**Background**

Makers of loader and machinery frames still weld them by hand and turn them with a crane. They need an overhead gantry welding cell with two robot arms, and a positioner that turns the work over. Twelve cells a year; a middle-priced product.

The maker is a steel fabricator that also assembles machines. It cuts, bends, welds, paints and machines pieces up to about a metre. Foundries, gear cutters, heat treaters, large machine shops and catalogue suppliers are within reach.

**Goals**

- Frames up to 5 t, 4.5 m long, 0.4 to 1.4 m wide and 0.9 m high, with the centre of mass up to 0.4 m above the underside. The width is taken over a 30 mm floor plate, which stands out 50 mm on both sides.
- Both arms weld one frame at once. Either can also weld its whole length alone, while the other stands beyond the positioner.
- Frames are set down no higher than 1.2 m, and turned right over within 2 minutes.
- An arm crosses 4.5 m in 15 s, and covers 2 km a day for ten years of 250 working days.
- Each arm carries 6 kg.
- Torches stay within 0.5 mm of hand-tacked seams.
- Wire comes in 250 kg drums.

**Constraints**

- Fork lift trucks load from the front, where no post may stand across the cell's full width.
- Fenced floor 16 m by 11 m, arms' reach included; 9 m clear height.
- Each welded assembly ships in a 40 ft container (12.03 m long inside, door 2.34 m wide).
- Supply 380 V three-phase, 80 kW; shop air and gas. Protection IP50, among spatter and grinding dust.
- If power fails, nothing raised may drop.
- Raised access to EN ISO 14122-3.
- No loose cables on the floor.

The designer's answer:

**One beam, and an open front**

A portal with a runway on each side of the work would carry the arms most stiffly. Its front runway needs posts on the loading side, which the brief rules out. So one raised beam stands behind the work, and each arm hangs from a boom that reaches forward over it.

The price is a moment. Saddle, ram and arm (0.94 t) hang up to 4.46 m in front of the rear rail, and the boom (about 1.0 t) has its middle 2.49 m in front. That is 66 kN m, or 95 kN over the 0.69 m between the two rails. Four size 45 roller blocks on the front rail share it at 24 kN each. The ram hangs beside its boom, which brings the worst block to about 27 kN. With C = 116 kN and a shock factor of 1.2, life is (116/32.4)^(10/3) × 100 km, about 7,000 km.

The beam is a closed box, 711 × 610 × 15.9 mm, because it has to resist twist. With a carriage on the left overhang, the ram still drops 6 to 7 mm: 1.8 from beam bending, 2.3 from twist, 1.1 from the pillar leaning and 1.3 from the boom. A taught path can't hold 0.5 mm on hand-tacked work anyway, so each torch has a laser seam camera.

**Two arms on one track**

Rams on the outer sides of the booms would stay 2.55 m apart even with the carriages touching, so both arms would have to stretch to a joint that they share. On the facing sides their centres come to 1.23 m. A strut with buffers keeps the booms 2,400 mm apart, so that rams and feeders can't meet.

The beam is 12 m long, the most a container takes. Each carriage travels 8.5 m. Either ram passes the whole frame, and the other can stand beyond its column, with its wire feeder still 120 mm outside it on the tighter side.

All three gantry axes use a servo, a planetary gearbox and a module 3 pinion on a rack:

- **X** moves 2.7 t. An acceleration of 1 m/s² takes 2.7 kN; the drive gives 8.6 kN.
- **Y** moves 0.94 t over 3,100 mm and gives 2.7 kN.
- **Z** travels 1,950 mm. Ram and arm (0.64 t) weigh 6.3 kN; the drive gives 10.5 kN. The motor has a brake, and a separate 15 kN brake grips the rail if the drive lets go.

**Low to load, high to turn**

The cradle with its clamps sweeps a radius of about 1.23 m. A fixed roll axis at that height would put the work's underside at 1.28 m, above the 1.2 m allowed. So two columns lift the roll axis from 980 to 2,380 mm, and the work is set down at 1,025 mm.

Each slide hangs on a Tr80 × 10 screw. A ball screw would be faster, but would run back under load. Here the thread's slope is 0.042 against a friction of 0.1, so the screw holds by itself, with the motor's brake as well. The rated load puts an estimated 66 to 77 kN on one screw; the drive lifts 96 kN. The screw hangs from a thrust bearing at the top, so it is in tension and can't buckle.

A cradle balanced on the roll axis would leave the whole moment of the work: 5 t at 0.445 m is 21.8 kN m. Dropping the cradle below the axis gives 12.6 kN m the other way, which leaves 9.2 kN m loaded. The empty cradle is then the worst case. One ring gives 7.5 kN m, so both slides have a roll drive, 15 kN m together.

The cradle warms under the arc: 4.8 m grows about 3 mm over 50 K. It therefore floats between its end plates on two pins in bronze bushes at each end, with rubber washers taking up the length.

**Holding a frame upside down**

Four clamps bolt to the cradle in 100 mm steps. In each, one screw with right- and left-hand threads closes two jaws about the middle, with 15.5 kN a jaw. That is enough to push 5 t across its rests at a friction of 0.2 (9.8 kN).

Grip alone shouldn't carry a frame overhead. A steel claw on each jaw reaches 42 mm over the floor plate and is screwed down on it. With 5 t in two clamps, each claw carries 12.3 kN. Zipped bellows keep spatter off the screws.

**The arms**

Reach from the first axis to the wrist's centre is 200 + 732 + 869 = 1,801 mm. J1 to J3 have cycloidal reducers, J4 to J6 strain-wave units. Estimated static torque at full level stretch, with 6 kg on the flange:

- J1 turns about a vertical axis and carries no weight moment; it gives 658 N m.
- J2 needs about 640 N m and gives 658.
- J3 needs about 175 N m and gives 220.
- J4 and J5 need about 15 N m with the load 0.25 m out, and give 43 and 31.
- J6 needs 3 N m with the load 50 mm off centre, and gives 6.5.

J2 has little to spare, but gantry travel lets the arm work folded.

**Wire, people and power overhead**

A drum on the floor would need a wire conduit that follows 8.5 m of travel. The drums ride on the carriages instead, so people must get up there. The walkway behind the beam also carries cabinet, welders and coolers, close to the energy chains.

A stair straight out at the back would make the cell 11.65 m deep, so it runs along the walkway. Landing and stair bolt on: welded to the walkway they would make it 3.1 m wide, while alone it is 2.16 m.

Cables to the columns lie in a floor duct behind the cradle, 55 mm high with 20° ramps. Slip rings take the weld current back, so none crosses a bearing.

**Making twelve a year**

At this number, tooling has to be nearly free. The structure is sawn hollow section and cut or folded S235 plate, drilled in jigs and welded. Milling rail seats on a 12 m beam would mean sending it out. Instead, drawn flats are welded on, and the rails are aligned on jacks and bedded in steel-filled epoxy.

The arm's links are hollow, curved and needed 24 times a year. They are sand-cast in A356, and only their seats are milled. The belt cover is sintered in PA12. Rails, racks, servos, reducers, screws, slewing rings, torches and welding sets are bought. The reducers' screw patterns must be agreed with their supplier.

**Erecting and servicing**

Each floor plate is grouted before its pillar or column is set on it. Pillars, beam, rails, walkway and stair come first. Carriages, booms, saddles, rams and energy chains follow, and the arms arrive built. Columns are aligned before the cradle is hung, and clamps and floor duct follow. The remaining cables go on last.

For a change of the Z drive, the ram is let down on its stop. The encoder battery is changed through the ram's lowest hole.

**Check against the brief**

- **Frame size and mass:** met. There is 5.32 m between end plates, and jaws open from 289 to 1,569 mm, or 1,485 mm between the claws. A frame 0.9 m high turns within 1.18 m of the roll axis, inside the clamps' 1.23 m.
- **Both arms together, or one alone:** met.
- **Set-down height:** met, 1,025 mm.
- **Turning over:** met, about 1 minute: 25 s lifting, 30 s turning, 6 s to withdraw the arms.
- **Crossing 4.5 m:** met, about 12 s at the X motor's rated speed. The intended 500 mm/s needs 3,710 rpm against a rated 2,990, which is to be tested.
- **Ten years' travel:** met for the X guides, 7,000 km against 5,000; racks and gearboxes are to be tested.
- **6 kg payload:** met with the arm folded. At full stretch it is to be tested, as J2's estimated 640 N m is only 3% under its rating.
- **0.5 mm at the seam:** to be tested.
- **250 kg drums:** met, though changing one needs a crane.
- **Open front:** met; no post stands in front of the positioner's columns. A guard across this opening isn't in the model yet: it must do without posts and stop arms and positioner, and its kind has to be agreed with the buyer.
- **Space:** met, 14.2 × 9.9 m with the arms stretched out, and 8.0 m high.
- **Container:** met, with only 30 mm to spare on the beam.
- **80 kW:** met on paper. Two arcs take 46 kW, coolers and controls about 2. That leaves 32 kW for gantry and arm motors rated at 29 together, which need only part of it while welding.
- **IP50:** not yet assured at the welding sets, elsewhere to be tested. The lift drives' housings are vented, so protection there rests on the motors. Welders and fan-cooled water coolers stand open on the walkway with no class specified; they must be ordered to IP50 or get a filtered housing.
- **Nothing drops:** missed at J6. Rams, lift, cradle and J1 to J5 all have brakes, but J6 has none, so an off-centre tool may turn. Its motor must have a brake too; that takes a longer wrist, and J2's load has to be worked out again with the added weight.
- **EN ISO 14122-3:** met on walkway and stair, missed at the drums. Posts of 1,230 mm bring the walkway's handrail to 1,108 mm against 1,100; 10 mm shorter, they would miss it by 2. The gate at the stair head reaches 1,110, and springs in its hinges close it. Two rises and a going make 613 mm against 600 to 660, and toe plates are 102 mm high against 100. But the drums' tops stand 2.64 m above the walkway, so a platform with its own steps and railing must be added to reach them.
- **No loose floor cables:** met, but the duct is for people and hand trolleys, not trucks.
- **Price:** not costed.

Other trade-offs remain. One roll drive can't turn the empty cradle alone. The two lifts are kept level by their controller, and an error there would tilt the cradle with the frame in it. A laser under each column's top therefore measures the height of its slide, and a monitor apart from that controller stops both lifts when the two differ too much. It must do so before the cradle's ends bind; how much tilt they bear, and so the monitor's limit, has to be worked out. Frames without a floor flange must be chained down. The cell weighs an estimated 32 t, which the floor slab should allow for.

The model that follows still lacks J6's brake, a limit for the lifts' monitor, access to the drums, a guard across the front and a protection class for the welding sets. Please don't have a cell built from it yet: all five must be in before we release it.

design.py (build123d, millimetres) builds the pieces and their assembly, and ends with product, the parts list, where each made piece names the folder of its shop programs. Its other words: bodies: what moves as one, the first standing still; joins: how the copies of a body hold; joints: a tree, each at 0 in the pose drawn; stops: copies that meet at the end of a range; loops: pins that close a linkage; couples: gears, screws, belts and cables; cables: drawn only; order: each copy with the way it comes from, and how far; show: about six seconds of the product at work; stands: false if it is held, hung or bolted down; mounted: what a wall, door or bench holds; beside: lies by the product; slings: cloth or cord fast to two bodies; carries: the load of its use; yearly: how many are made in a year; spec: the ratings, loads, sizes and flows of such a product; drives: what moves each axis; tools: tool points with their payload. Part 1 of 8:

FILE: design.py
"""Twin-arm overhead gantry welding cell with a two-column lifting positioner."""
import functools
import math
from bisect import bisect
from collections import namedtuple
from contextlib import contextmanager
from itertools import accumulate

from build123d import *


def row(pitch, count, middle=0):
    return tuple(middle + pitch * (k - (count - 1) / 2) for k in range(count))


def grid(x_pitch, y_pitch, x_count=2, y_count=2, middle=(0, 0)):
    return [(x, y) for x in row(x_pitch, x_count, middle[0]) for y in row(y_pitch, y_count, middle[1])]


def polar(radius, degrees, middle=(0, 0)):
    return (middle[0] + radius * math.cos(math.radians(degrees)), middle[1] + radius * math.sin(math.radians(degrees)))


def ring(circle, count, middle=(0, 0)):
    """A bolt circle whose holes straddle the x axis."""
    return [polar(circle / 2, (k + 0.5) * 360 / count, middle) for k in range(count)]


# ---------------------------------------------------------------- stock and screws
INCH = 25.4
T2, T3, T5, T6, T8, T10, T13, T16, T25, T32, T38, T51 = 1.9, 3.04, 4.76, 6.35, 7.94, 9.53, 12.7, 15.88, 25.4, 31.75, 38.1, 50.8
T3_RADIUS, T5_RADIUS, T6_RADIUS = 4, 6, 10  # inside radii of bends
Section = namedtuple("Section", "w h wall", defaults=[0])  # a flat bar has no wall
PITCH = {3: 0.5, 4: 0.7, 5: 0.8, 6: 1, 8: 1.25, 10: 1.5, 12: 1.75, 16: 2, 20: 2.5, 24: 3}  # ISO 261 coarse
CLEAR = {3: 3.4, 4: 4.5, 5: 5.5, 6: 6.6, 8: 9, 10: 11, 12: 13.5, 16: 17.5, 20: 22, 24: 26}  # ISO 273 medium
CAP_HEAD = {3: (5.5, 2.5), 4: (7, 3), 5: (8.5, 4), 6: (10, 5), 8: (13, 6), 10: (16, 8), 12: (18, 10), 16: (24, 14), 20: (30, 17)}  # ISO 4762: head, key
HEX_HEAD = {16: (24, 10), 20: (30, 12.5), 24: (36, 15)}  # ISO 4017: across flats, height
PLAY, GRIP, SLIP, SQUEEZE = 0.1, 0.02, 0.03, 0.6  # between the turning parts of a bought unit; interference of a bearing (m5); play of a keyed hub; of a rubber bush
FLAT = 0.42  # from a shaft's axis to its driving flat, in diameters
REAM = 0.02  # a dowel's hole is reamed so much under in the piece that holds it, and over in the piece that it locates
DIAMOND_OVER, DIAMOND_LAND, DIAMOND_WAIST = 0.99, 0.25, 0.7  # a diamond pin's ends, in diameters: over the lands, a land's width, and between the relieved corners
DIAMOND_SEAT = 1.2  # its round middle is larger than the holes on both sides, so it is captive
WASHER = (17, 30, 3)  # ISO 7089 M16
BUTTON_SCREW, BUTTON_SCREW_L, BUTTON_HEAD = 8, 12, (14, 4.4, 5)  # ISO 7380: head, height, key
# Every screw is set with threadlocker, which is not drawn
# All sawn and cut edges are deburred and broken 0.3 to 0.5 with a hand grinder before coating; the breaks are not drawn
# Rails and slewing rings are aligned on jacks and bedded in steel-filled epoxy on bare seats, as no mill here takes the weldments; the bed is not drawn

# ---------------------------------------------------------------- bought drive parts
Guide = namedtuple("Guide", "block w h pitch screw sink top block_w block_l holes span thread deep")
GUIDE_45 = Guide("Block 45", 45, 38, 105, 12, 17, 70, 86, 139, 60, 60, 10, 17)  # ISO 12090 size 45
ROLLER_45 = GUIDE_45._replace(block="Roller block 45", block_l=187, span=80)  # C 116 kN, C0 230 kN: 7000 km under the boom's 27 kN a block
GUIDE_35 = Guide("Block 35", 34, 29, 80, 8, 12, 55, 70, 112, 50, 50, 8, 12)  # ISO 12090 size 35
RAIL_BRAKE = GUIDE_35._replace(block="Rail brake", block_l=170)  # holds the ram's 6.3 kN on its rail if the drive lets go
Rail = namedtuple("Rail", "guide length holes")
X_RAIL = Rail(ROLLER_45, 6000, row(ROLLER_45.pitch, 57))
Y_RAIL = Rail(GUIDE_35, 4000, row(GUIDE_35.pitch, 50))
Z_RAIL = Rail(GUIDE_35, 3120, row(GUIDE_35.pitch, 39))
LIFT_RAIL = Rail(GUIDE_45, 2940, row(GUIDE_45.pitch, 28))
JAW_RAIL = Rail(GUIDE_35, 1930, row(GUIDE_35.pitch, 24))
MODULE, PINION_TEETH, BACKLASH = 3, 30, 0.2
RACK_W, RACK_PITCH_LINE, RACK_HOLE_LINE, RACK_SINK = 29, 26, 9, 9  # heights from the rack's back
Rack = namedtuple("Rack", "teeth holes lengths")  # the lengths, which are butted end to end, are drawn as one
RACK_SCREW_PITCH, RACK_DOWEL = 125, 8  # each length has two dowels
X_RACK, Y_RACK, Z_RACK = Rack(212, row(RACK_SCREW_PITCH, 16), 6), Rack(180, row(RACK_SCREW_PITCH, 14), 2), Rack(125, row(RACK_SCREW_PITCH, 10), 2)
PINION_R, PINION_W, PINION_REACH = MODULE * PINION_TEETH / 2, 24, 73
Servo = namedtuple("Servo", "flange length lip circle screw pilot shaft reach bore watts torque kg brake")
X_SERVO = Servo(130, 270, 12, 145, 8, 110, 22, 55, 0, 3700, 11.8, 14, True)
Y_SERVO = X_SERVO._replace(length=220, watts=2000, torque=6.4, kg=9)
Z_SERVO = X_SERVO._replace(length=290, watts=3000, torque=14.3, kg=14)  # 2000 rpm: lifts the ram and 500 kg
LIFT_SERVO = X_SERVO._replace(length=280, watts=4400, torque=14, kg=15)  # lifts 96 kN; the rated work puts 66 to 77 kN on one screw
ROLL_SERVO = X_SERVO._replace(length=200, watts=1100, torque=5.3, kg=8)
Gearbox = namedtuple("Gearbox", "flange lip circle screw pilot body length shaft ratio kg dowel dowel_at")
TRAVEL_GEARBOX = Gearbox(142, 15, 165, 10, 110, 128, 190, 40, 35, 15, 8, (62, 41))  # two dowels lock a gearbox; their holes are drilled and reamed through its flange once its backlash is set
Y_GEARBOX, LIFT_GEARBOX = TRAVEL_GEARBOX._replace(ratio=20), TRAVEL_GEARBOX._replace(ratio=40, pilot=130, dowel=0)
ROLL_GEARBOX = Gearbox(180, 18, 215, 12, 140, 165, 300, 55, 350, 45, 12, (80, 42))
BUFFER_D, BUFFER_H, BUFFER_STUD, BUFFER_STUD_L = 80, 40, 12, 16  # takes a carriage at full speed, 330 J, with 31 kN
STOP_FOOT, STOP_H, STOP_BUFFER_AT = 100, 140, 100
STOP_HOLES = grid(35, 76, 3, 2, (-STOP_FOOT / 2, 0))
SENSOR_D, SENSOR_PITCH, SENSOR_L, SENSOR_NUT = 12, 1, 70, 55  # IEC 60947-5-2 M12 x 1; its thread sets the gap to the dog
X_DOG, X_DOG_L, DOG, DOG_L, DOG_LEAD = Section(3 * INCH, 2 * INCH), 70, Section(3 * INCH, 0.5 * INCH), 48, 12  # a dog trips its switch 50 before the buffer
EARTH_SCREW, LUG_T, LUG_L = 6, 1.5, 30
CHAIN_W, CHAIN_H, CHAIN_LINK, CHAIN_WALL = 150, 76, 90, 1.5  # the hinged links are drawn as one thin band that bends
CHAIN_HOLES = row(80, 2)

# ---------------------------------------------------------------- beam and pillars
BEAM = Section(28 * INCH, 24 * INCH, 0.625 * INCH)
BEAM_L, BEAM_END, BEAM_FRONT, BEAM_TOP = 12000, 5790, 3400, 4400
BEAM_X, BEAM_Y, BEAM_BACK, BEAM_BOTTOM = BEAM_END - BEAM_L / 2, BEAM_FRONT + BEAM.w / 2, BEAM_FRONT + BEAM.w, BEAM_TOP - BEAM.h
PILLAR_X = (-2600, 5360)
BEAM_SEAM = -4700
BEAM_MODULE_L, BEAM_TAIL_L = (BEAM_END - BEAM_SEAM) / 2, BEAM_SEAM - BEAM_END + BEAM_L
PILLAR = Section(26 * INCH, 28 * INCH, 0.625 * INCH)
PILLAR_FOOT, PILLAR_HEAD = T32 + T38, BEAM_BOTTOM - 2 * T25
CAP_PLATE, CAP_BOLTS = (860, 920), grid(144, 830, 6, 2)
PILLAR_BASE, PILLAR_BASE_SHIFT, PILLAR_BOLTS = (1000, 1300), -120, grid(860, 380, 2, 4)
PILLAR_FLOOR, PILLAR_ANCHORS = (1080, 1490), grid(430, 1390, 3, 2)  # M24 anchors belong to the foundation
PILLAR_GUSSET, PILLAR_GUSSET_X = (380, 1000), 250
PORT_D, PORT_Z, PORT_SCREWS, PORT_BORE = 240, 3400, ring(200, 4), 50
X_PAD, X_RACK_PAD = Section(3 * INCH, INCH), Section(1.5 * INCH, 1.5 * INCH)
RAIL_SHOULDER, BLOCK_SHOULDER = Section(0.625 * INCH, 0.25 * INCH), Section(INCH, 0.5 * INCH)  # the front rail bears 100 kN across its seat
X_FRONT_RAIL_Z, X_REAR_RAIL_Y, X_RACK_BACK = 4325, 4040, 4235
X_TRAY, X_TRAY_Z = Section(15 * INCH, 3 * INCH, 0.25 * INCH), 4030
X_TRAY_Y, X_CHAIN_FIXED, X_CHAIN_RUNS = BEAM_BACK + X_TRAY.w / 2, 700, 4900
X_CHAIN_Y, LOOM_SLOT_X, LOOM_SLOT = row(180, 2, X_TRAY_Y), 150, (200, 90)  # a lane for each carriage
X_TRAY_EARTH = 100  # from the beam's middle
X_STOPS = (BEAM_END - BEAM_L + 130, BEAM_END - 130)

# ---------------------------------------------------------------- walkway and stair
WALK_Z, WALK_W, WALK_PLATES = 2860, 2100, 6  # the width leaves a lane of 740 along the sets
GIRDER, JOIST = Section(6 * INCH, 18 * INCH, 0.25 * INCH), Section(2 * INCH, 4 * INCH, 0.1875 * INCH)
WALK_FRONT, WALK_X, WALK_L = BEAM_BACK + T38, sum(PILLAR_X) / 2, PILLAR_X[1] - PILLAR_X[0]
WALK_BACK, GIRDER_Z, GIRDER_L = WALK_FRONT + WALK_W, WALK_Z - T5 - GIRDER.h / 2, (WALK_L - GIRDER.w) / 2
WALK_PLATE, WALK_BOLTS, GIRDER_EARTH = (640, 600), [(x, z) for middle in row(490, 2) for x, z in grid(60, 520, middle=(middle, 0))], -400  # the bolts stand near the pillar's side walls
POST, HANDRAIL, KNEE_RAIL = Section(1.25 * INCH, 1.25 * INCH, 0.125 * INCH), Section(1.5 * INCH, 1.5 * INCH, 0.125 * INCH), Section(0.25 * INCH, 1.5 * INCH)
POST_H, POST_SUNK, POSTS, KNEE_RAIL_Z = 1230, 160, 24, (400, 780)  # EN ISO 14122-3: the handrail's top at 1100 or more
STAIR_ANGLE, STAIR_W, STEPS_UP, TREAD_W, TREAD_LIP, LANDING, STAIR_GAP = 45, 780, 14, 250, 40, 900, 45  # EN ISO 14122-3: rise and going 204
STRINGER = Section(12 * INCH, 0.375 * INCH)
STAIR_TOP_X = PILLAR_X[1] - LANDING
PLATE_LAP, TOE_PLATE, WALK_BOLT_HOLE = 30, Section(0.25 * INCH, 4 * INCH), 22  # EN ISO 14122-3 toe plates; the wide holes take up the pillars' spacing
LANDING_Y, LANDING_BACK_H, LANDING_BRACKET, LANDING_BRACKET_X = WALK_BACK + T25 + T16, 420, (850, 380), row(350, 3)  # landing and stair are bolted on, so that each weldment fits a container
LANDING_BOLTS, LANDING_SLOT, LANDING_TOE_L = [(side * x, z) for side in (-1, 1) for x in (100, 250) for z in (-90, -350)], 20, 860  # from the landing's middle and floor; the slots let the stair's feet down
STAIR_FOOT, STAIR_ANCHORS = Section(4 * INCH, 0.5 * INCH), grid(600, 1, 2, 1)
BARRIER_Y, BARRIER_L, BARRIER_X, BARRIER_Z = 4960, 1050, (-1950, 515, 3610, 4700), (550, 1100)  # keeps the lane out from under the drum shelves
GATE_H, GATE_Z, GATE_HINGE_Z, HINGE_R, HINGE_L, GUARD_LOCK, SWITCH_POST_AT = 990, 120, (270, 870), 10, 60, (30, 110), 250  # the gate's lock stops the gantry
CABINET, CABINET_AT = (800, 450, 1000), (-540, 4905)
WELDER, COOLER, WELDER_X, COOLER_X, SETS_Y = (340, 640, 980), (340, 640, 900), (1340, 1990), (2480, 2880), 5000

# ---------------------------------------------------------------- carriage, boom, saddle and ram
BOOM_X, RAM_Y, RAM_FOOT_Z = (-2360, 2535), (2420, 600), (3650, 3860)
DECK_Z = BEAM_TOP + X_PAD.h + GUIDE_45.top
APRON_Y = BEAM_FRONT - X_PAD.h - GUIDE_45.top
CARRIAGE_W, DECK_BACK, DECK_EARTH, APRON_W, APRON_BOTTOM, X_BLOCKS = 760, 4490, (0, X_TRAY_Y), 730, 4000, row(190, 4)
X_PINION_Z, X_SENSOR_AT, X_BUFFER_Y = X_RACK_BACK - RACK_PITCH_LINE - PINION_R, (-250, 4060), 4050
STRUT, STRUT_L = Section(1.5 * INCH, 3.5 * INCH), 940  # keeps the carriages so far apart that rams and feeders stay 120 clear
STRUT_TAB, STRUT_TAB_L, STRUT_SENSOR_Y, STRUT_LEAD = Section(3.5 * INCH, 1.125 * INCH), 260, -52, 80  # its switch passes beside the buffers, and sees the other deck so far before they meet
DRUM_AT, DRUM_D, DRUM_H, HOOD_H, SHELF_W = (-610, 4520), 600, 970, 400, 700
STAND, STAND_AT, STAND_H, STAND_FOOT_L, STAND_RING_Z = Section(2 * INCH, 2 * INCH, 0.125 * INCH), (-290, 4150), 720, 760, 640
STAND_FOOT, STAND_SCREWS = Section(5 * INCH, 0.375 * INCH), grid(300, 90, 2, 2)
PUMP, PUMP_AT, PUMP_SCREWS = (160, 120, 260), (230, 4400), grid(190, 1, 2, 1)
BOOM_W, BOOM_H, BOOM_TIP, BOOM_ROOT, BOOM_Z = 17 * INCH, 440, -880, 3990, DECK_Z + T32
BOOM_L, BOOM_TOP, BOOM_FLANGE = BOOM_ROOT - BOOM_TIP, BOOM_Z + BOOM_H, Section(BOOM_W, T13)
BOOM_HOLE, BOOM_HOLE_AT, BOOM_END_HOLE, BOOM_RIBS = 250, 270, 220, 8
BOOM_LUG, BOOM_LUG_L, BOOM_LUG_Y, BOOM_BOLTS = Section(3.5 * INCH, INCH), 620, 3650, row(130, 5)
BOOM_DOWEL, BOOM_DOWEL_AT = 16, 195  # from a lug's middle
BOOM_COLLAR, BOOM_COLLAR_Y = Section(2.5 * INCH, 0.75 * INCH), 3290
PAD, RACK_PAD = Section(2 * INCH, 0.75 * INCH), Section(1.25 * INCH, 0.75 * INCH)
Y_RAIL_Y, Y_RAIL_Z, Y_RACK_BACK = 1230, (BOOM_Z + 40, BOOM_TOP - 40), BOOM_TOP - 125
Y_TRAVEL = (-420, 2680)
Y_POST, Y_POST_H, Y_POST_X, Y_BUFFER_Z = Section(4 * INCH, 3 * INCH, 0.375 * INCH), 270, -160, 200
STRIKER, STRIKER_L = Section(4 * INCH, INCH), 170  # backs the chain bracket where it meets a buffer
Y_TRAY_W, Y_TRAY_H, Y_TRAY_Y, Y_CHAIN_X = 220, 70, (-950, 1070), BOOM_W / 2 + 110
TRAY_ARM, TRAY_ARM_L, TRAY_ARM_Y, TRAY_SCREWS = Section(3 * INCH, 0.375 * INCH), 420, row(700, 3, 160), row(172, 2)
Y_CHAIN_FIXED, Y_CHAIN_MOVING, Y_CHAIN_RUNS = 1000, -130, 2300
SADDLE_X = -BOOM_W / 2 - PAD.h - GUIDE_35.top  # its face toward the boom
SADDLE_Y, SADDLE_Z = (-260, 470), (4480, 5440)
Y_BLOCKS, Z_BLOCK_Z, Z_RAIL_Y = (-170, 380), (4700, 5370), row(240, 2)
Z_BRAKE_AT = (Z_RAIL_Y[1], 5030)
Y_PINION_AT, Z_PINION_Z, Z_RACK_BACK = (320, Y_RACK_BACK - RACK_PITCH_LINE - PINION_R), 5150, -55
Z_PINION_Y = Z_RACK_BACK + RACK_PITCH_LINE + PINION_R
Y_SENSOR_AT, Z_SENSOR_AT = (230, 4650), (-72, 5400)
HOOD_Y, HOOD_Z, HOOD_L = (-250, 400), (5060, 5380), 730  # the chain bracket over the Z motor
HOOD_ROOT, HOOD_NOSE, HOOD_REAR_L = 260, (270, 100), 390  # it tapers from its root to a nose this wide and high
HOOD_WAY, HOOD_WAY_D, SADDLE_WAY, WAY_D, HOOD_EARTH = (180, 170), 110, (300, Z_PINION_Z), 70, (150, -120)  # cable holes
RAM_W, RAM_D, RAM_L, RAM_HOLE, RAM_HOLE_Z, RAM_RIB_Z = 381, 13.5 * INCH, 3220, 190, (260, 1160), (700, 1610, 2520)
RAM_FOOT_WAY, RAM_EARTH = 240, (145, -40)
RAM_SIDE = Section(RAM_D, 0.375 * INCH)
RAM_X = SADDLE_X - T32 - GUIDE_35.top - PAD.h - RAM_W / 2
Z_TRAVEL = (2340, 4290)  # of the ram's foot; for a change of its drive the ram is let down on its stop
Z_CHAIN_Y, Z_CHAIN_X, Z_CHAIN_FIXED, Z_CHAIN_EAR, Z_CHAIN_RUNS = -335, (-160, RAM_X - 20), 5600, 2330, 1900
UPRIGHT_W, UPRIGHT_Z = 170, (5260, 5720)
FEEDER, FEEDER_OUT, FEEDER_WIRE, FEEDER_TILT, FEEDER_PIVOT, FEEDER_SPAN = (430, 190, 150), 310, 75, (40, 0), (-30, 130), 70
FEEDER_SCREWS, FEEDER_COVER_SCREWS = grid(200, 1, 2, 1, (FEEDER_OUT + 40, 0)), grid(380, 120, middle=(FEEDER_OUT, 0))
ARM_FLANGE, ARM_BOLTS, ARM_WAY = 320, grid(280, 280), 264
ARM_DOWEL, ARM_DOWELS = 10, [(140, 95), (-140, -95)]  # a round and a diamond pin pass through the adapter, into the ram's foot and the arm's base
ARM_PIN_L, ARM_PIN_END = 80, 15  # the diamond ends take up 0.24 of spacing either way

# ---------------------------------------------------------------- positioner columns: x is drawn outward from the cell's middle
SLIDE_X, COLUMN_W, SLIDE_Z, ROLL_Z, LIFT_TRAVEL = 2770, 1300, (410, 1880), 1130, (-150, 1250)
FLOOR_PLATE, FOOT_PLATE, FOOT_X, FOOT_Z = (1560, 1260), (1470, 1190), 3415, T32 + T38
FOOT_BOLTS, JACK_SCREWS = grid(1390, 320, 2, 4, (0, 75)), grid(1390, 320, 2, 4)  # across, and outward from the foot's middle
FOOT_EARTH = (300, 330)
ANCHOR_LUG, ANCHOR_LUG_L, ANCHOR_LUG_X = Section(2.5 * INCH, 1.25 * INCH), 120, row(520, 3, FOOT_X)
BELLOWS_BAR, BELLOWS_Z, BELLOWS_SCREWS = Section(2 * INCH, 2 * INCH, 0.25 * INCH), (145, 3230), row(580, 3)
PLEAT, PLEATS, SKIRT, BELLOWS_DEPTH, BELLOWS_CLOTH = 34, 27, 24, 185, 1.5  # cloth from root to crest: a bellows shuts to 110 and opens to 1600
GUIDE_POST, COLUMN_STRIP, CHEEK = Section(6 * INCH, 4 * INCH, 0.625 * INCH), Section(8 * INCH, 0.625 * INCH), Section(6 * INCH, 1.25 * INCH)
LIFT_RAIL_X, LIFT_RAIL_Y, LIFT_RAIL_Z = SLIDE_X + BELLOWS_BAR.w + GUIDE_POST.w / 2, COLUMN_W / 2 - CHEEK.h - GUIDE_45.top, 1670
LIFT_BLOCK_Z = row(640, 3, ROLL_Z)
CHEEK_SCREWS, CHEEK_HOLE = row(130, 11), 14.5  # the wide holes let each cheek find its blocks before the slide is screwed on
COLUMN_FRONT, COLUMN_BACK, COLUMN_TOP, COLUMN_KNEE_Z, COLUMN_TOP_BACK = LIFT_RAIL_X + GUIDE_POST.w / 2 + COLUMN_STRIP.h, 3950, 3060, 2330, 3550
COLUMN_PORT, COLUMN_PORT_D, COLUMN_PORT_WAY, COLUMN_RIB_Z, STATION_AT, STATION_WAY, STATION_SCREWS = (3410, 243), 120, 96, (900, 1900), (3170, 1590), 14, grid(1, 88, 1, 2)
DOOR, DOOR_Z, DOOR_LAP, HANDLE_SCREWS = (1790, 480), 1265, 30, grid(132, 1, 2, 1, (0, 185))
DOOR_SCREWS = grid(DOOR[0] - DOOR_LAP, 400)
EYE_BOLTS, EYE_THREAD = grid(1, 1120, 1, 2, (3430, 0)), 24
SCREW_X, SCREW_D, SCREW_LEAD, SCREW_END, JOURNAL_D = 3100, 80, 10, 1150, 60
Taper = namedtuple("Taper", "bore d t cup cone shoulder")
LIFT_BEARING, TAPER_SEATS = Taper(JOURNAL_D, 110, 23.75, 19, 22, 6), (101, 121)  # ISO 355 30212, which only steadies the screw; depths of the two shoulders in the housing
THRUST_BEARING_D, THRUST_BEARING_H, LOCK_NUT_D, LOCK_NUT_H, SEAL_H = 130, 42, 90, 32, 10  # ISO 104 29412, C 390 kN: 220 million turns at 77 kN
SCREW_EFFICIENCY, LUBRICATOR, LUBRICATOR_THREAD = 0.29, (68, 90), 10  # greased bronze, friction 0.1
THRUST_FLANGE, THRUST_LIP, THRUST_D, THRUST_L, THRUST_SCREWS = 200, 30, 152, 162, [polar(88, a) for a in range(0, 360, 90)]
FORK_Z, FORK_W, FORK_WING, FORK_GUSSET, NUT_D, NUT_FLANGE = 1450, 280, 860, (330, 250), 125, (210, 35)
NUT_SCREWS = [polar(90, a) for a in (60, 120, 240, 300)]
SWITCH_TAB, SWITCH_TAB_L, SWITCH_TAB_END, LIFT_SENSOR_Y = Section(2 * INCH, 0.625 * INCH), 120, 20, 395
LIFT_SENSOR_Z = [FORK_Z + T38 / 2 + end for end in LIFT_TRAVEL]  # the fork's wing trips them 19 before the buffer
HEIGHT_SENSOR, HEIGHT_SENSOR_AT, HEIGHT_SENSOR_SCREWS = (30, 40, 50), (2930, 170), grid(1, 52, 1, 2)  # under the column's top, it looks down on the fork's wing
DOME_D, DOME_H, DOME_FLANGE, DOME_SCREWS, LIFT_CABLE_X = 490, 520, 550, ring(522, 4), SCREW_X + 170
LOOP_HOOD, LOOP_HOOD_AT, LOOP_HOOD_FOOT = (370, 300, 350), (3175, -465), 35  # length, width, height
LOOP_HOOD_SCREWS = grid(280, LOOP_HOOD[1] + LOOP_HOOD_FOOT + 5)
RING_MODULE, RING_TEETH, ROLL_PINION_TEETH, ROLL_PINION_W, ROLL_PINION_ANGLE = 5, 137, 25, 60, 30  # a roll drive on each slide, as the empty cradle asks 12.6 kN m
ROLL_TORQUE, ROLL_PINION_REACH = 7500, 69  # N m at each ring, which puts 1080 MPa on the flanks, shocks included; from the gearbox's flange to the pinion's middle
RING_H, RING_STEP, RING_RACE, RING_BORE, RING_BOLTS, RING_BOLT_L = 70, 10, 560, 444, (ring(486, 12), ring(630, 12)), 70
ROLL_PINION_AT = polar(RING_MODULE * (RING_TEETH + ROLL_PINION_TEETH) / 2, -90 - ROLL_PINION_ANGLE, (0, ROLL_Z))
GUARD_R, GUARD_H, GUARD_GAP = 75, 65, 88  # the gap is in degrees
SLIP_RING_D, SLIP_RING_L, SLIP_RING_WAY, SLIP_RING_SCREWS = 150, 170, 60, (ring(200, 4), ring(120, 4))
SLIP_RING_MOUNT = (16, 9, 10)  # hole, bore and length of the rubber bushes: the housing rides on its rotor, and they only keep it from turning
EXTINGUISHER_AT = (-3225, -1015)

# ---------------------------------------------------------------- floor duct: a leg in line with each column's rear port, and a cross run between them
FLOOR_DUCT_Y, LOOM_DROP_Y, SEAM_GAP = 2600, 4000, 2  # the cross run; where the loom comes down into the left leg; between two lengths
FLOOR_TRAY_W, FLOOR_TRAY_H, CROSS_TRAYS, FLOOR_TRAY_ANCHORS = 150, 50, 5, grid(900, 112)  # M8 anchors belong to the foundation
FLOOR_COVER_W, FLOOR_COVER_L, PLAIN_COVERS, RAMP_ANGLE = 230, 1200, 3, 20  # the width is that of the level top
DUCT_LUG, DUCT_LUG_L, SEAM_SCREW_AT, SEAM_HOLE = Section(1.25 * INCH, 0.3125 * INCH), 80, 25, 10  # two lugs lie under each seam of the covers; the wide holes take up the columns' spacing
DUCT_HOOD_FOOT, PORT_HOOD_L, PORT_HOOD_RISE, DROP_HOOD_TOP, DROP_HOOD_RISE, PLINTH_GAP = 60, 570, 300, 190, 110, 5  # the hoods' roofs rise at 45 degrees from their feet
PORT_LEDGE, PORT_LEDGE_L, PORT_LEDGE_SCREWS = Section(1.25 * INCH, INCH), 210, row(160, 2)  # on the column's wall: it carries the hood's roof, and shuts the gap behind it
LINER_W, LINER_T, FLOOR_LOOM_H, LOOM_CLIMB_AT = 90, 2, 42, 100  # the loom lies flat on a rubber strip, and climbs to its port so far inside the hood
CROSS_RUN, DUCT_LUG_PITCH = 2 * COLUMN_PORT[0] - FLOOR_COVER_W, FLOOR_TRAY_W + DUCT_LUG.w
FLOOR_TRAY_PITCH, BRANCH_COVER_L = CROSS_RUN / CROSS_TRAYS, (CROSS_RUN - PLAIN_COVERS * FLOOR_COVER_L) / 2
DROP_BUSH_AT = DUCT_HOOD_FOOT + DROP_HOOD_RISE + DROP_HOOD_TOP / 2
PORT_RUN, DROP_RUN = FLOOR_DUCT_Y - COLUMN_W / 2 - PORT_HOOD_L, LOOM_DROP_Y - DROP_BUSH_AT - FLOOR_DUCT_Y  # from the cross run to the hoods

# ---------------------------------------------------------------- cradle and clamps
END_PLATE_X, END_PLATE_W, END_PLATE_NECK, END_PLATE_Z = SLIDE_X - RING_H - T38, 1180, 840, (1505, 1655)
END_HOLE_D, END_HOLES = 190, [polar(455, a, (0, ROLL_Z)) for a in row(33, 3, 90)]
END_BOX, END_BOX_Z = Section(15 * INCH, 10 * INCH, 0.625 * INCH), 600
END_BOX_BOLTS = [(side * y, z) for side in (-1, 1) for y in row(90, 3, 420) for z in row(160, 2)]  # their heads pass under the pinion guard as the cradle is hung in
FLOAT_GAP, FLOAT_WASHER_D = 12, 40  # rubber washers between end box and end plate take up the cradle's length, its warmth and its ends' lean
DRIVE_PIN_D, DRIVE_PIN_BAR, DRIVE_PIN_HOLE, DRIVE_PIN_Y, DRIVE_BUSH = 45, 1.875 * INCH, 48, row(840, 2), (50, 30)  # two sliding pins at each end carry weight and torque
END_BOX_X = END_PLATE_X - FLOAT_GAP - END_BOX.h / 2
END_GUSSET, END_GUSSET_HOLES = (280, 210, 75), ((70, 100, -85), (40, -40, -52))  # length, depth at its heel and toe; diameter and place of its sling holes
CRADLE_EYE_D, CRADLE_EYE_X = 80, (350, 1400)
CRADLE_BEAM, CRADLE_BEAM_Y, CRADLE_BEAM_Z, CRADLE_L = Section(8 * INCH, 12 * INCH, 0.25 * INCH), 430, 605, 2 * END_BOX_X - END_BOX.h
CROSS_MEMBER, WAY, INDEX_STRIP, DUCT = Section(6 * INCH, 8 * INCH, 0.25 * INCH), Section(6 * INCH, INCH), Section(2.5 * INCH, 1.5 * INCH), Section(6 * INCH, 1.5 * INCH, 0.125 * INCH)
CRADLE_SIDE, DECK_TOP, INDEX_Z, INDEX_HOLES = CRADLE_BEAM_Y + CRADLE_BEAM.w / 2, CRADLE_BEAM_Z + CRADLE_BEAM.h / 2 + WAY.h, 570, row(100, 46)
CLAMP_X, JAW_POSE = (-1600, 0, 1000, 2100), (500, 500, 600, 600)
YOKE_L, YOKE_H, YOKE_BOLTS = 480, 260, row(300, 2)
TROUGH_L, TROUGH_H, TROUGH_BOLTS = 840, 260, grid(660, 110, middle=(0, 950))
YOKE_T, YOKE_RADIUS = T16, 26  # plate and bends of yoke and trough, on which clamp and work hang when the cradle is turned over
SHIM, YOKE_SHIM, TROUGH_SHIM = T3, (400, 60), (740, 170)  # yoke and trough are folded so much wider on each side, and shimmed to fit
CLAMP_W, CLAMP_END, CLAMP_Z, CLAMP_TOP = 700, 980, (860, 1080), Section(8 * INCH, INCH)
CLAMP_INSIDE, CLAMP_OVAL, CLAMP_OVAL_Y, JAW_RAIL_X = CLAMP_END - T25, (130, 100), (560, 770), 230
REST, REST_L, REST_SCREWS = Section(3.5 * INCH, 3.75 * INCH), 400, grid(340, 50)
REST_BAR, REST_BAR_L, REST_BAR_X, REST_BAR_SCREWS = Section(1.5 * INCH, REST.h), 700, 305, row(500, 2)  # on each side of the jaws' way, so that the work lies steady with the jaws open
JAW_PLATE, JAW_BACK, JAW_BLOCKS_AT, RISER_W, RISER_AT, JAW_EYE_AT = (560, 270), 170, (-40, 110), 200, 100, (0, 128)  # from the grippers' tips outward
JAW_BLOCKS = [(x, y) for y in JAW_BLOCKS_AT for x in row(2 * JAW_RAIL_X, 2)]
JAW, JAW_L, JAW_SCREWS = Section(3 * INCH, 2.5 * INCH), 300, grid(75, 1, 4, 1)
GRIPPERS, GRIPPER_H = row(110, 3), 12  # they centre the work
CLAW_REACH, CLAW_SCREWS = 42, grid(200, 1, 2, 1, (0, -22))  # a claw's two screws bear on the work's flange; 5 t upside down in two clamps put 12.3 kN on a claw, 35 MPa
# Work without a flange is gripped with the claws taken off, and chained down between the jaws' eye bolts, 1.8 t each
JAW_STOP, JAW_STOP_Z = Section(2 * INCH, INCH), 1040  # leaves the outer bellows their room
FOLD, CUFF, EAR_R = 18, 20, 85  # four bellows shut each spindle and its bearings in
OUTER_EARS, INNER_EARS = ([polar(EAR_R, slant + half) for half in (0, 180)] for slant in (0, 20))  # the inner ones slant, so that their screws pass each other in the rib
SPINDLE_Z, SPINDLE_D, SPINDLE_LEAD, SPINDLE_JOURNAL, SPINDLE_WAY = 950, 40, 7, 30, 92
JAW_NUT_D, JAW_NUT_L, JAW_NUT_FLANGE, JAW_NUT_SCREWS = 55, 60, (90, 12), [polar(37, a) for a in (30, 90, 150)]
CLAMP_BEARING, SPINDLE_SHOULDER = Taper(SPINDLE_JOURNAL, 62, 17.25, 14, 16, 3.5), 2  # ISO 355 30206: with the cradle on its side, the spindle carries the work endwise
HOUSING_D, HOUSING_H, HOUSING_BOLTS = 144, 28, grid(83, 83)
GEAR_MODULE, GEAR_TEETH, GEAR_W, GEAR_BORE, GEAR_OUT, KEY_W, KEY_RISE, KEYWAY_TOP = 4, 35, 30, 22, 45, 6, 2.5, 13.8  # DIN 6885 key
GEAR_NUT_H = 11
CLAMP_SERVO, CLAMP_RATIO, CLAMP_SERVO_Z = Servo(100, 320, 10, 115, 8, 80, SPINDLE_JOURNAL, 115, 0, 750, 2.4, 8, True), 40, SPINDLE_Z - GEAR_MODULE * GEAR_TEETH
COVER_Z, COVER_KEEL, COVER_DEPTH, COVER_WALL, COVER_FRONT, COVER_LEAN = (705, 850, 1055), 240, 190, 7.5, 6, 12
COVER_SCREWS = grid(560, 1, 2, 1, (0, 1040)) + grid(170, 1, 2, 1, (0, 720))
WORK_FLANGE, WORK_FLOOR, WORK_Z = 50, 30, CLAMP_Z[1] + REST.h  # the work's floor plate stands out past its sides
WORK_W, RETURN_CLAMP_X = 2 * (JAW_POSE[0] - WORK_FLANGE), (-1000, -800)

# ---------------------------------------------------------------- six-axis arm, drawn standing on its base
SHOULDER_OUT, SHOULDER_UP, LOWER_ARM, ELBOW_OFFSET, FOREARM, WRIST = 200, 504, 732, 135, 858, 95
ARM_POSE = ((-71, -5, -8, 0, -58, 0), (178, -5, -19, 0, -50, 0))  # J1 to J6 of the left and the right arm; J1 from +x
ARM_RANGE = ((-170, 170), (-80, 160), (-85, 90), (-360, 360), (-120, 120), (-360, 360))
ARM_SPEED = (138, 138, 223, 270, 337, 1070)
J1_SERVO = J2_SERVO = Servo(110, 175, 10, 130, 8, 95, 19, 35, 0, 2000, 6.4, 9, True)
J3_SERVO = Servo(80, 160, 8, 90, 6, 70, 16, 28, 0, 1000, 3.2, 4, True)
J4_SERVO = Servo(70, 130, 8, 80, 5, 60, 30, 30, 20, 400, 1.27, 2.2, True)
J5_SERVO = Servo(40, 100, 5, 46, 3, 30, 8, 24, 0, 150, 0.48, 0.7, True)
J6_SERVO = J5_SERVO._replace(length=62, reach=20, watts=100, torque=0.32, kg=0.45, brake=False)  # its lead is moulded in, and leaves in line with J5
Reducer = namedtuple("Reducer", "kind ratio flange lip circle count screw body depth out rise out_circle out_count out_screw bore offset motor kg peak dowel")
J1_REDUCER = Reducer("hollow cycloidal reducer 100C", 121, 260, 22, 238, 8, 10, 216, 12, 190, 62, 150, 6, 12, 50, -85, J1_SERVO, 20, 2450, 8)
J2_REDUCER = Reducer("cycloidal reducer 80N", 121, 190, 16, 174, 8, 8, 158, 38, 132, 34, 100, 6, 12, 0, 0, J2_SERVO, 9.3, 1960, 8)
J3_REDUCER = Reducer("cycloidal reducer 25N", 81, 134, 13, 121, 8, 6, 106, 30, 92, 28, 68, 6, 8, 0, 0, J3_SERVO, 3.8, 612, 6)
J4_REDUCER = Reducer("hollow strain wave reducer 32", 50, 128, 10, 116, 6, 5, 102, 36, 86, 26, 64, 6, 6, 20, 0, J4_SERVO, 2.9, 216, 5)
J5_REDUCER = Reducer("hollow strain wave reducer 17", 80, 80, 7, 71, 6, 4, 62, 22, 52, 17, 38, 6, 4, 14, 0, None, 0.7, 56, 3)
J6_REDUCER = Reducer("strain wave reducer 14", 30, 74, 6, 64, 4, 4, 54, 24, 40, 17, 31.5, 4, 5, 0, 0, J6_SERVO, 0.5, 9, 5)  # its output is the tool flange, ISO 9409-1-31.5-4-M5
TOOL_PILOT, TOOL_PIN_L, TOOL_PIN_DEPTH = 20, 24, 6  # a centring pin and a diamond pin pass through the torch plate into the crash mount
TOOL_PIN_END = 5.5  # the diamond ends take up 0.1 of spacing either way
# With base, links and tool dowelled, the axes are zeroed by bringing the tool flange to a gauge fixture; the fixture is not drawn
STOCK, PILOT, FIT, DRAFT, PRINT = 3, 3, 0.15, 1.5, 35  # machining stock, depth and play of a pilot, degrees, core print
BASE_FLANGE, BASE_D, BASE_TOP, BASE_FLOOR, INLET_D, INLET_SCREWS = 23, 272, 150, 132, 262, ring(248, 4)
BOARD, BOARD_T, BOARD_AT, BOARD_SCREWS, STANDOFF_H, SOCKET_AT = (80, 60), 1.6, (-55, 0), grid(70, 50), 10, (45, 0)
INLET_SEAT, LEAD_WAY, LEAD_WAY_AT = T5 + 1, 18, (0, 65)
BOARD_PLUGS = [(x, y) for y in (24, -24) for x in row(18, 3, -1)]  # pin 1 of each
DISH_D, DISH_Z, DISH_TOP = 316, BASE_TOP + J1_REDUCER.rise, 243
LINK_Y = (88, 102, 194)  # the lower arm's seat, the floor under its screws, its outer face
LINK_MID, LINK_HUBS, LINK_MOUTHS = 141, (216, 176), (126, 92)
LINK_HUB_WALL = 13  # thick enough to feed the cap's rim from the risers on the seat
SHOULDER_SEAT, ELBOW_SEAT = LINK_Y[0] - J2_REDUCER.rise, LINK_Y[0] - J3_REDUCER.rise
SHOULDER_HUB, ELBOW_HUB, ELBOW_D, ELBOW_X, ELBOW_SCREWS = 212, 164, 140, (-135, 180), ring(124, 4)
ELBOW_PAD, ELBOW_PAD_AT, ELBOW_WAY = (124, -97), (15, ELBOW_OFFSET + 5), 30
ELBOW_WALL, ELBOW_SEAT_D, ELBOW_SEAT_FLOOR = 8, ELBOW_HUB + 6, 18  # the J3 seat is faced into the body's side, and a pad inside keeps its floor whole
ROOT_X, ROOT_D, ROOT_FLANGE, ROOT_SPIGOT, ROOT_RISE, ROOT_SCREWS = 220, 160, 12, 106, 4, ring(144, 6)
ROLL_FLANGE_H, ROLL_FLANGE_WAY = ROOT_X - ELBOW_X[1] - J4_REDUCER.rise, 17.5
J4_TUBE, J5_TUBE, TUBE_WALL, J5_TUBE_SEAT = (11 / 16 * INCH, 216), (0.5 * INCH, 73), 1, 12.8  # diameter and length: they turn with the link, and keep the cables off the fast shafts
CHEEK_Y, CHEEK_R, BELT_SPAN, WINDOW_D = (-78, -57), 49, 150, 62
PULLEY_TEETH, BELT_PITCH, BELT_W, BELT_Y, J5_SHAFT, SET_SCREW = (30, 36), 3, 9, -94, 20, (4, 6)
MOTOR_PLATE_D, MOTOR_PLATE_SCREWS, MOTOR_PLATE_SHIFT, MOTOR_PLATE_WAY, MOTOR_PLATE_WAY_AT = 88, ring(74, 4), 3, 10, 26
COUPLING_PITCH, COUPLING_H, WRIST_CABLE_D, WRIST_LEAD_Y = 1, 22, 6, -123  # J6's lead is plugged in on the motor plate, under the belt cover
BELT_COVER_H, BELT_COVER_SCREWS = 54, grid(1, 82, 1, 2, (-88, 0)) + grid(1, 58, 1, 2, (29, 0))
WRIST_D, WRIST_HUB, WRIST_BACK, WRIST_Y, WRIST_FLOOR, WRIST_SCREWS = 78, 70, -42, 40, -31, ring(60, 4)
TOOL_SCREWS, CAMERA_AT, CAMERA_SCREWS, CRASH_MOUNT_H = ring(74, 4), (0, 80), grid(30, 1, 2, 1, (0, 80)), 65
TORCH_STRAIGHT, TORCH_BEND, TORCH_ANGLE, TORCH_TIP = 130, 90, 22, 95
# rows: along the link, across, and in the direction of the mould's pull
TURRET_ROWS = ((226, 30, 136, -100, 80, 3, 0), (265, 32, 166, -106, 80, 3, 0), (335, 48, 244, -96, 68, 3, 0), (410, 88, 290, -62, 48, 3, 0), (490, 120, 284, -43, 43, 3, 0))
LOWER_ARM_ROWS = ((40, -88, 88, -46, 46, 3.2, 0), (160, -74, 90, -49, 49, 3.2, 0), (366, -60, 88, -48, 48, 3, 0), (580, -62, 74, -45, 45, 3, 0), (700, -66, 66, -43, 43, 3.2, 0))
ELBOW_ROWS = ((-126, -65, 65, -65, 65, 2, 0), (-70, -90, 92, -86, 72, 3, 0), (20, -98, 112, -94, 72, 3.2, 0), (100, -88, 90, -84, 71, 2.8, 0), (166, -65, 65, -65, 65, 2, 0))
FOREARM_ROWS = ((226, -62, 62, -62, 62, 2, 0), (330, -60, 60, -60, 60, 2, 0), (470, -46, 46, -46, 46, 2, 0), (560, -44, 42, -42, 42, 2, 0), (640, -60, 44, -44, 44, 2.5, 0), (700, -71, 46, -46, 46, 3, 0), (785, -71, 46, -46, 46, 3, 0))

# ================================================================ how pieces are listed and drawn
X, Y, Z = Vector(1, 0, 0), Vector(0, 1, 0), Vector(0, 0, 1)
UP, DOWN = (Align.CENTER, Align.CENTER, Align.MIN), (Align.CENTER, Align.CENTER, Align.MAX)
STEEL, CAST_ALLOY = "mild steel S235", "aluminium A356"
WHITE, RED, BLACK, GREY, ORANGE, NAVY = "#e6e5e0 paint", "#9c1422 paint", "#1c1c1e paint", "#4d5154 paint", "#e8501c paint", "#23273a paint"
PIECES = {}


def made(name, finish, material=STEEL):
    """Lists the piece that the function below builds."""
    def listed(make):
        PIECES[name] = {"folder": make.__name__.removeprefix("make_"), "material": material, "finish": finish}
        return functools.cache(make)
    return listed


def buy(name, sold_as, finish, kg, material="alloy steel", **words):
    PIECES[name] = {"bought": sold_as, "finish": finish, "material": material, "grams": round(kg * 1000), **words}


def threads(size, points, top, bottom, male=False, fine=0):
    return [{"male": male, "d": size, "pitch": fine or PITCH[size], "from": [x, y, top], "to": [x, y, bottom]} for x, y in points]


def pierce(diameter, points):
    """Round holes in the sketch that is being drawn."""
    with Locations(*points):
        Circle(diameter / 2, mode=Mode.SUBTRACT)


def bore(diameter, points, depth, face=Plane.XY):
    """Holes from a face into the part that is being built."""
    with Locations(face), Locations(*points):
        Cylinder(diameter / 2, depth, align=DOWN, mode=Mode.SUBTRACT)

def tap(size, points, depth, face=Plane.XY):
    """Blind threads, each with its tap drill's run-out and point."""
    core, drilled = round(size - PITCH[size], 1) / 2, depth + 3 * PITCH[size]
    bore(size, points, depth, face)
    bore(2 * core, points, drilled, face)
    with Locations(face.offset(-drilled)), Locations(*points):
        Cone(0, core, core / math.tan(math.radians(59)), align=DOWN, mode=Mode.SUBTRACT)


def panel(x0, x1, y0, y1, mode=Mode.ADD):
    with Locations(((x0 + x1) / 2, (y0 + y1) / 2)):
        Rectangle(abs(x1 - x0), abs(y1 - y0), mode=mode)


def outline(*corners):
    area = sum(a[0] * b[1] - a[1] * b[0] for a, b in zip(corners, corners[1:] + corners[:1]))
    Polygon(*(corners if area > 0 else corners[::-1]), align=None)


def stock(section, length):
    """A length of flat bar or hollow section along x, about its middle."""
    with BuildPart() as bar:
        with BuildSketch(Plane.YZ):
            if section.wall:
                RectangleRounded(section.w, section.h, 2 * section.wall)
                RectangleRounded(section.w - 2 * section.wall, section.h - 2 * section.wall, section.wall, mode=Mode.SUBTRACT)
            else:
                Rectangle(section.w, section.h)
        extrude(amount=length / 2, both=True)
    return bar.part


def channel(section, length):
    """A length of rolled channel along x, its back on z = 0."""
    with BuildPart() as bar:
        with BuildSketch(Plane.YZ):
            panel(-section.w / 2, section.w / 2, 0, section.h)
            panel(section.wall - section.w / 2, section.w / 2 - section.wall, section.wall, section.h, Mode.SUBTRACT)
        extrude(amount=length / 2, both=True)
    return bar.part


def folded(width, height, length, thickness, radius):
    """A sheet folded to a U along x: the web's outside on z = 0, the legs up."""
    with BuildPart() as sheet:
        with BuildSketch(Plane.YZ) as profile:
            panel(-width / 2, width / 2, 0, height)
            fillet(profile.vertices().group_by(Axis.Y)[0], radius + thickness)
            with Locations((0, thickness + height)):
                RectangleRounded(width - 2 * thickness, 2 * height, radius, mode=Mode.SUBTRACT)
        extrude(amount=length / 2, both=True)
    return sheet.part


def turned(*corners):
    """A solid of revolution about z through corners (radius, z), or (radius, z, fillet)."""
    with BuildPart() as piece:
        with BuildSketch(Plane.XZ) as half:
            outline(*(corner[:2] for corner in corners))
            for r, z, radius in (corner for corner in corners if len(corner) == 3):
                fillet(half.vertices().sort_by_distance((r, z, 0))[0], radius)
        revolve(axis=Axis.Z)
    return piece.part


def teeth(module, count, backlash=BACKLASH):
    """A 20 degree involute gear's outline, with a tooth on +x."""
    pitch, alpha = module * count / 2, math.radians(20)
    base, tip, root = pitch * math.cos(alpha), pitch + module, pitch - 1.25 * module
    half = lambda r: math.degrees((math.pi * module - backlash) / 4 / pitch + math.tan(alpha) - alpha - math.tan(math.acos(min(base / r, 1))) + math.acos(min(base / r, 1)))
    radii = [max(base, root), pitch, tip]
    edges = []
    for a in (360 * k / count for k in range(count)):
        rise, fall = [polar(r, a - half(r)) for r in radii], [polar(r, a + half(r)) for r in radii[::-1]]
        start, end, after = polar(root, a - half(root)), polar(root, a + half(root)), polar(root, a + 360 / count - half(root))
        edges += [Edge.make_three_point_arc(*rise), Edge.make_line(rise[-1], fall[0]), Edge.make_three_point_arc(*fall), Edge.make_line(end, after)]
        if base > root:
            edges += [Edge.make_line(start, rise[0]), Edge.make_line(fall[-1], end)]
    return Face(Wire(edges))


# ================================================================ screws
@functools.cache
def make_cap_screw(size, length):
    head, key = CAP_HEAD[size]
    with BuildPart() as screw:
        Cylinder(head / 2, size, align=UP)
        Cylinder(size / 2, length, align=DOWN)
        with BuildSketch(Plane.XY.offset(size)):
            RegularPolygon(key / 2, 6, major_radius=False)
        extrude(amount=-0.55 * size, mode=Mode.SUBTRACT)
    return screw.part


@functools.cache
def make_hex_bolt(size, length):
    flats, height = HEX_HEAD[size]
    with BuildPart() as bolt:
        with BuildSketch():
            RegularPolygon(flats / 2, 6, major_radius=False)
        extrude(amount=height)
        Cylinder(size / 2, length, align=DOWN)
    return bolt.part


@functools.cache
def make_button_screw():
    head, height, key = BUTTON_HEAD
    with BuildPart() as screw:
        Cylinder(head / 2, height, align=UP)
        fillet(screw.edges().sort_by(Axis.Z)[-1], 0.85 * height)
        Cylinder(BUTTON_SCREW / 2, BUTTON_SCREW_L, align=DOWN)
        with BuildSketch(Plane.XY.offset(height)):
            RegularPolygon(key / 2, 6, major_radius=False)
        extrude(amount=-0.6 * height, mode=Mode.SUBTRACT)
    return screw.part


@functools.cache
def make_washer():
    hole, outside, thickness = WASHER
    return turned((hole / 2, 0), (outside / 2, 0), (outside / 2, thickness), (hole / 2, thickness))


@functools.cache
def make_dowel(size, length):
    with BuildPart() as pin:
        Cylinder(size / 2, length, align=UP)
        chamfer(pin.edges().filter_by(GeomType.CIRCLE), size / 10)
    return pin.part


@functools.cache
def make_diamond_pin(size, length, end):
    """Round where it is pressed in. Its ends bear on two lands, on y, and are relieved along x, toward the round pin."""
    land, waist = DIAMOND_LAND * size / 2, DIAMOND_WAIST * size / 2
    with BuildPart() as pin:
        with BuildSketch():
            outline((waist, 0), (land, size / 2), (-land, size / 2), (-waist, 0), (-land, -size / 2), (land, -size / 2))
            Circle(DIAMOND_OVER * size / 2, mode=Mode.INTERSECT)
        extrude(amount=length)
        add(make_dowel(size, length), mode=Mode.INTERSECT)  # lead-ins
        with Locations((0, 0, end)):
            add(make_dowel(DIAMOND_SEAT * size, length - 2 * end))
    return pin.part


PIECES["Washer M16"] = {"bought": "ISO7089 M16"}
PIECES["Button head screw"] = {"bought": f"ISO7380 M{BUTTON_SCREW}x{BUTTON_SCREW_L}"}


# ================================================================ guides, racks and drives (bought)
def rail_section(guide, play):
    w, waist, h = guide.w / 2 + play, 0.37 * guide.w + play, guide.h
    half = [(w, 0), (w, 0.45 * h), (waist, 0.58 * h), (waist, 0.68 * h), (w, 0.8 * h), (w, h + play)]
    outline(*half, *((-y, z) for y, z in half[::-1]))


@functools.cache
def make_rail(rail):
    guide = rail.guide
    with BuildPart() as piece:
        with BuildSketch(Plane.YZ):
            rail_section(guide, 0)
        extrude(amount=rail.length / 2, both=True)
        with Locations(*((x, 0, guide.h) for x in rail.holes)):
            CounterBoreHole(CLEAR[guide.screw] / 2, CAP_HEAD[guide.screw][0] / 2 + 1, guide.sink, guide.h)
    return piece.part


def block_holes(guide, middle=(0, 0)):
    """The rail runs along x."""
    return grid(guide.span, guide.holes, middle=middle)


@functools.cache
def make_block(guide):
    with BuildPart() as block:
        with Locations((0, 0, guide.top)):
            Box(0.7 * guide.block_l, guide.block_w, guide.top - 9, align=DOWN)
        with Locations((0, 0, guide.top - 2)):  # end caps with wipers and spatter scrapers
            Box(guide.block_l, guide.block_w - 2, guide.top - 11, align=DOWN)
        with BuildSketch(Plane.YZ):
            rail_section(guide, PLAY)
        extrude(amount=guide.block_l, both=True, mode=Mode.SUBTRACT)
        bore(guide.thread, block_holes(guide), guide.deep, Plane.XY.offset(guide.top))
    return block.part


def rack_length(rack, share=1):
    return share * rack.lengths * rack.teeth * math.pi * MODULE


def rack_holes(rack, share=1):
    return [middle + x for middle in row(rack_length(rack) / rack.lengths, round(share * rack.lengths)) for x in rack.holes]


def rack_dowels(rack, share=1):
    ends = (rack.holes[0] + RACK_SCREW_PITCH / 2, rack.holes[-1] - RACK_SCREW_PITCH / 2)
    return rack_holes(rack._replace(holes=ends), share)


@functools.cache
def make_rack(rack):
    """Its back on y = 0, its teeth toward +y, its seat on z = 0; a tooth gap at each end."""
    pitch, length, lean = math.pi * MODULE, rack_length(rack), math.tan(math.radians(20))
    flank = lambda rise: (pitch / 4 - BACKLASH / 4 - rise * lean, RACK_PITCH_LINE + rise)
    (foot, root), (crest, tip) = flank(-1.25 * MODULE), flank(MODULE)
    with BuildPart() as piece:
        with BuildSketch():
            profile = [corner for x in row(pitch, rack.lengths * rack.teeth) for corner in ((x - foot, root), (x - crest, tip), (x + crest, tip), (x + foot, root))]
            outline((-length / 2, 0), (-length / 2, root), *profile, (length / 2, root), (length / 2, 0))
        extrude(amount=RACK_W)
        with Locations(*((x, RACK_HOLE_LINE, RACK_W) for x in rack_holes(rack))):
            CounterBoreHole(CLEAR[8] / 2, 7.5, RACK_SINK, RACK_W)
        bore(RACK_DOWEL, [(x, RACK_HOLE_LINE) for x in rack_dowels(rack)], RACK_W, Plane.XY.offset(RACK_W))
    return piece.part


@functools.cache
def make_servo(motor):
    """Case with stator, brake and absolute encoder: its flange on z = 0, the shaft toward +z."""
    side, body = motor.flange, 0.8 * motor.length
    with BuildPart() as case:
        with BuildSketch() as flange:
            Rectangle(side, side)
            chamfer(flange.vertices(), 0.11 * side)
        extrude(amount=-body)
        with BuildSketch(Plane.XY.offset(-motor.lip)):  # corner flutes for the screws
            with Locations(*ring(motor.circle + 0.2 * side, 4)):
                RectangleRounded(0.15 * side + CAP_HEAD[motor.screw][0] + 2, 0.15 * side + CAP_HEAD[motor.screw][0] + 2, 0.04 * side)
        extrude(amount=-body, mode=Mode.SUBTRACT)
        Cylinder(0.42 * side, motor.length, align=DOWN)  # encoder cap
        chamfer(case.edges().filter_by(GeomType.CIRCLE).group_by(Axis.Z)[0], 0.05 * side)
        Cylinder(motor.pilot / 2, 2.5, align=UP)
        with BuildSketch(Plane.YZ.offset(-0.4 * side)):  # one keyed socket for power, brake and encoder
            with Locations((0, -0.89 * motor.length)):
                Circle(0.09 * side)
        extrude(amount=-0.2 * side)
        bore(CLEAR[motor.screw], ring(motor.circle, 4), motor.lip)
        bore(motor.shaft + 2 * PLAY, [(0, 0)], motor.length + 2.5 if motor.bore else 0.9 * motor.length, Plane.XY.offset(2.5))
        bore(0.5 * side + 2 * PLAY, [(0, 0)], 0.45 * motor.length + 2 * PLAY, Plane.XY.offset(PLAY - 0.15 * motor.length))
    return case.part


def keyed(diameter):
    """A shaft's end with its driving flat, in the sketch that is being drawn."""
    Circle(diameter / 2)
    panel(FLAT * diameter, diameter, -diameter, diameter, Mode.SUBTRACT)


@functools.cache
def make_servo_rotor(motor):
    with BuildPart() as rotor:
        with Locations((0, 0, 4)):
            Cylinder(motor.shaft / 2, 0.85 * motor.length, align=DOWN)
        with Locations((0, 0, -0.15 * motor.length)):
            Cylinder(0.25 * motor.flange, 0.45 * motor.length, align=DOWN)
        with BuildSketch():
            keyed(motor.shaft)
        extrude(amount=motor.reach)
        if motor.bore:
            Hole(motor.bore / 2)
    return rotor.part


@functools.cache
def make_gearbox(box):
    """Planetary gearbox: its flange on z = 0, the output toward +z, the motor's plate turned 45 degrees."""
    with BuildPart() as case:
        with BuildSketch():
            RectangleRounded(box.flange, box.flange, 10)
            pierce(CLEAR[box.screw], ring(box.circle, 4))
            if box.dowel:
                pierce(box.dowel, grid(2 * box.dowel_at[0], 2 * box.dowel_at[1]))
        extrude(amount=-box.lip)
        Cylinder(box.body / 2, box.length, align=DOWN)
        Cylinder(box.pilot / 2, 20, align=UP)
        with BuildSketch(Plane.XY.offset(-box.length)):
            RectangleRounded(X_SERVO.flange, X_SERVO.flange, 12, rotation=45)
        extrude(amount=20)
        back = Plane(origin=(0, 0, -box.length), x_dir=X, z_dir=-Z)
        bore(X_SERVO.screw, motor_holes(), 16, back)
        bore(X_SERVO.pilot + PLAY, [(0, 0)], 3, back)
        bore(box.shaft + 2 * PLAY, [(0, 0)], box.length + 20, Plane.XY.offset(20))
        bore(0.75 * box.body + 2 * PLAY, [(0, 0)], box.length - 110 + 2 * PLAY, Plane.XY.offset(PLAY - 30))
        bore(box.shaft + 14 + 2 * PLAY, [(0, 0)], 30 + 2 * PLAY, Plane.XY.offset(50 + PLAY - box.length))
    return case.part


def gearbox_dowels(box, middle, turn, hand=1):
    """About middle, for a gearbox whose x points turn degrees round; hand is -1 where it is seen from its motor."""
    along, across = box.dowel_at
    return [polar(math.hypot(along, across), turn + hand * math.degrees(math.atan2(across, along)) + half, middle) for half in (0, 180)]


def motor_holes():
    return [polar(X_SERVO.circle / 2, a) for a in range(0, 360, 90)]


@functools.cache
def make_gearbox_input(box):
    with BuildPart() as hub:
        with Locations((0, 0, 5 - box.length)):
            Cylinder(box.shaft / 2, 75 - PLAY, align=UP)
        with Locations((0, 0, 20 - box.length)):  # clamp collar
            Cylinder(box.shaft / 2 + 7, 30, align=UP)
        with BuildSketch(Plane.XY.offset(-box.length)):
            keyed(X_SERVO.shaft + SLIP)
        extrude(amount=X_SERVO.reach + 2, mode=Mode.SUBTRACT)
    return hub.part


@functools.cache
def make_gearbox_output(box, module=0, count=0, face=PINION_W, reach=PINION_REACH):
    """Planet carrier and shaft, with the ground pinion that is sold on it, or with a driving flat."""
    with BuildPart() as shaft:
        with Locations((0, 0, -30)):
            Cylinder(0.375 * box.body, box.length - 110, align=DOWN)
            Cylinder(box.shaft / 2, 30 + (reach if count else 22), align=UP)
        if count:
            with BuildSketch(Plane.XY.offset(reach)):
                add(teeth(module, count))
            extrude(amount=face / 2, both=True)
        else:
            with BuildSketch():
                keyed(box.shaft)
            extrude(amount=reach)
    return shaft.part


def buy_servo(name, motor):
    sold_as = f"AC servo motor {motor.watts} W 400 V, {motor.torque} N m, flange {motor.flange}, absolute encoder, thermal protector, one cable" + ", 24 V spring brake" * motor.brake + ", hollow shaft" * bool(motor.bore)
    buy(name, sold_as, "black paint", 0.75 * motor.kg, "aluminium")
    buy(name + " rotor", sold_as, "bright steel", 0.25 * motor.kg)


def buy_gearbox(name, box, output):
    sold_as = f"planetary gearbox {box.flange}, {box.ratio} to 1, with {output}"
    buy(name, sold_as, "dark grey paint", 0.6 * box.kg, threads=threads(X_SERVO.screw, motor_holes(), -box.length, 16 - box.length))
    buy(name + " input", sold_as, "bright steel", 0.05 * box.kg)
    buy(name + " output", sold_as, "bright steel", 0.35 * box.kg)


for guide, sold_as, per_metre, kg, rails in (
        (ROLLER_45, "roller profile rail and long carriage 45, class H, preloaded", 10, 4.2, {"X rail": X_RAIL}),
        (GUIDE_45, "profile rail and carriage 45, class H, preloaded", 10.4, 2.7, {"Lift rail": LIFT_RAIL}),
        (GUIDE_35, "profile rail and carriage 35, class H, preloaded", 6.3, 1.45, {"Y rail": Y_RAIL, "Z rail": Z_RAIL, "Jaw rail": JAW_RAIL}),
        (RAIL_BRAKE, "safety brake for a size 35 rail, 15 kN, spring-applied, released by air", 0, 2.8, {})):
    buy(guide.block, sold_as, "grey steel", kg, "bearing steel", threads=threads(guide.thread, block_holes(guide), guide.top, guide.top - guide.deep))
    for name, rail in rails.items():
        buy(name, sold_as, "dark grey steel", per_metre * rail.length / 1000, "bearing steel")
for name, rack in (("X rack", X_RACK), ("Y rack", Y_RACK), ("Z rack", Z_RACK)):
    buy(name, f"hardened rack module {MODULE}, {rack.lengths} lengths of {rack.teeth} teeth", "blackened steel", 5.8 * rack_length(rack) / 1000)
for name, motor in (("X servo", X_SERVO), ("Y servo", Y_SERVO), ("Z servo", Z_SERVO), ("Lift servo", LIFT_SERVO), ("Roll servo", ROLL_SERVO)):
    buy_servo(name, motor)
buy_gearbox("Travel gearbox", TRAVEL_GEARBOX, "ground pinion module 3, 30 teeth")
buy_gearbox("Y gearbox", Y_GEARBOX, "ground pinion module 3, 30 teeth")
buy_gearbox("Lift gearbox", LIFT_GEARBOX, "output shaft 40")
buy_gearbox("Roll gearbox", ROLL_GEARBOX, f"taper roller output for 30 kN radial, ground pinion module {RING_MODULE}, {ROLL_PINION_TEETH} teeth")
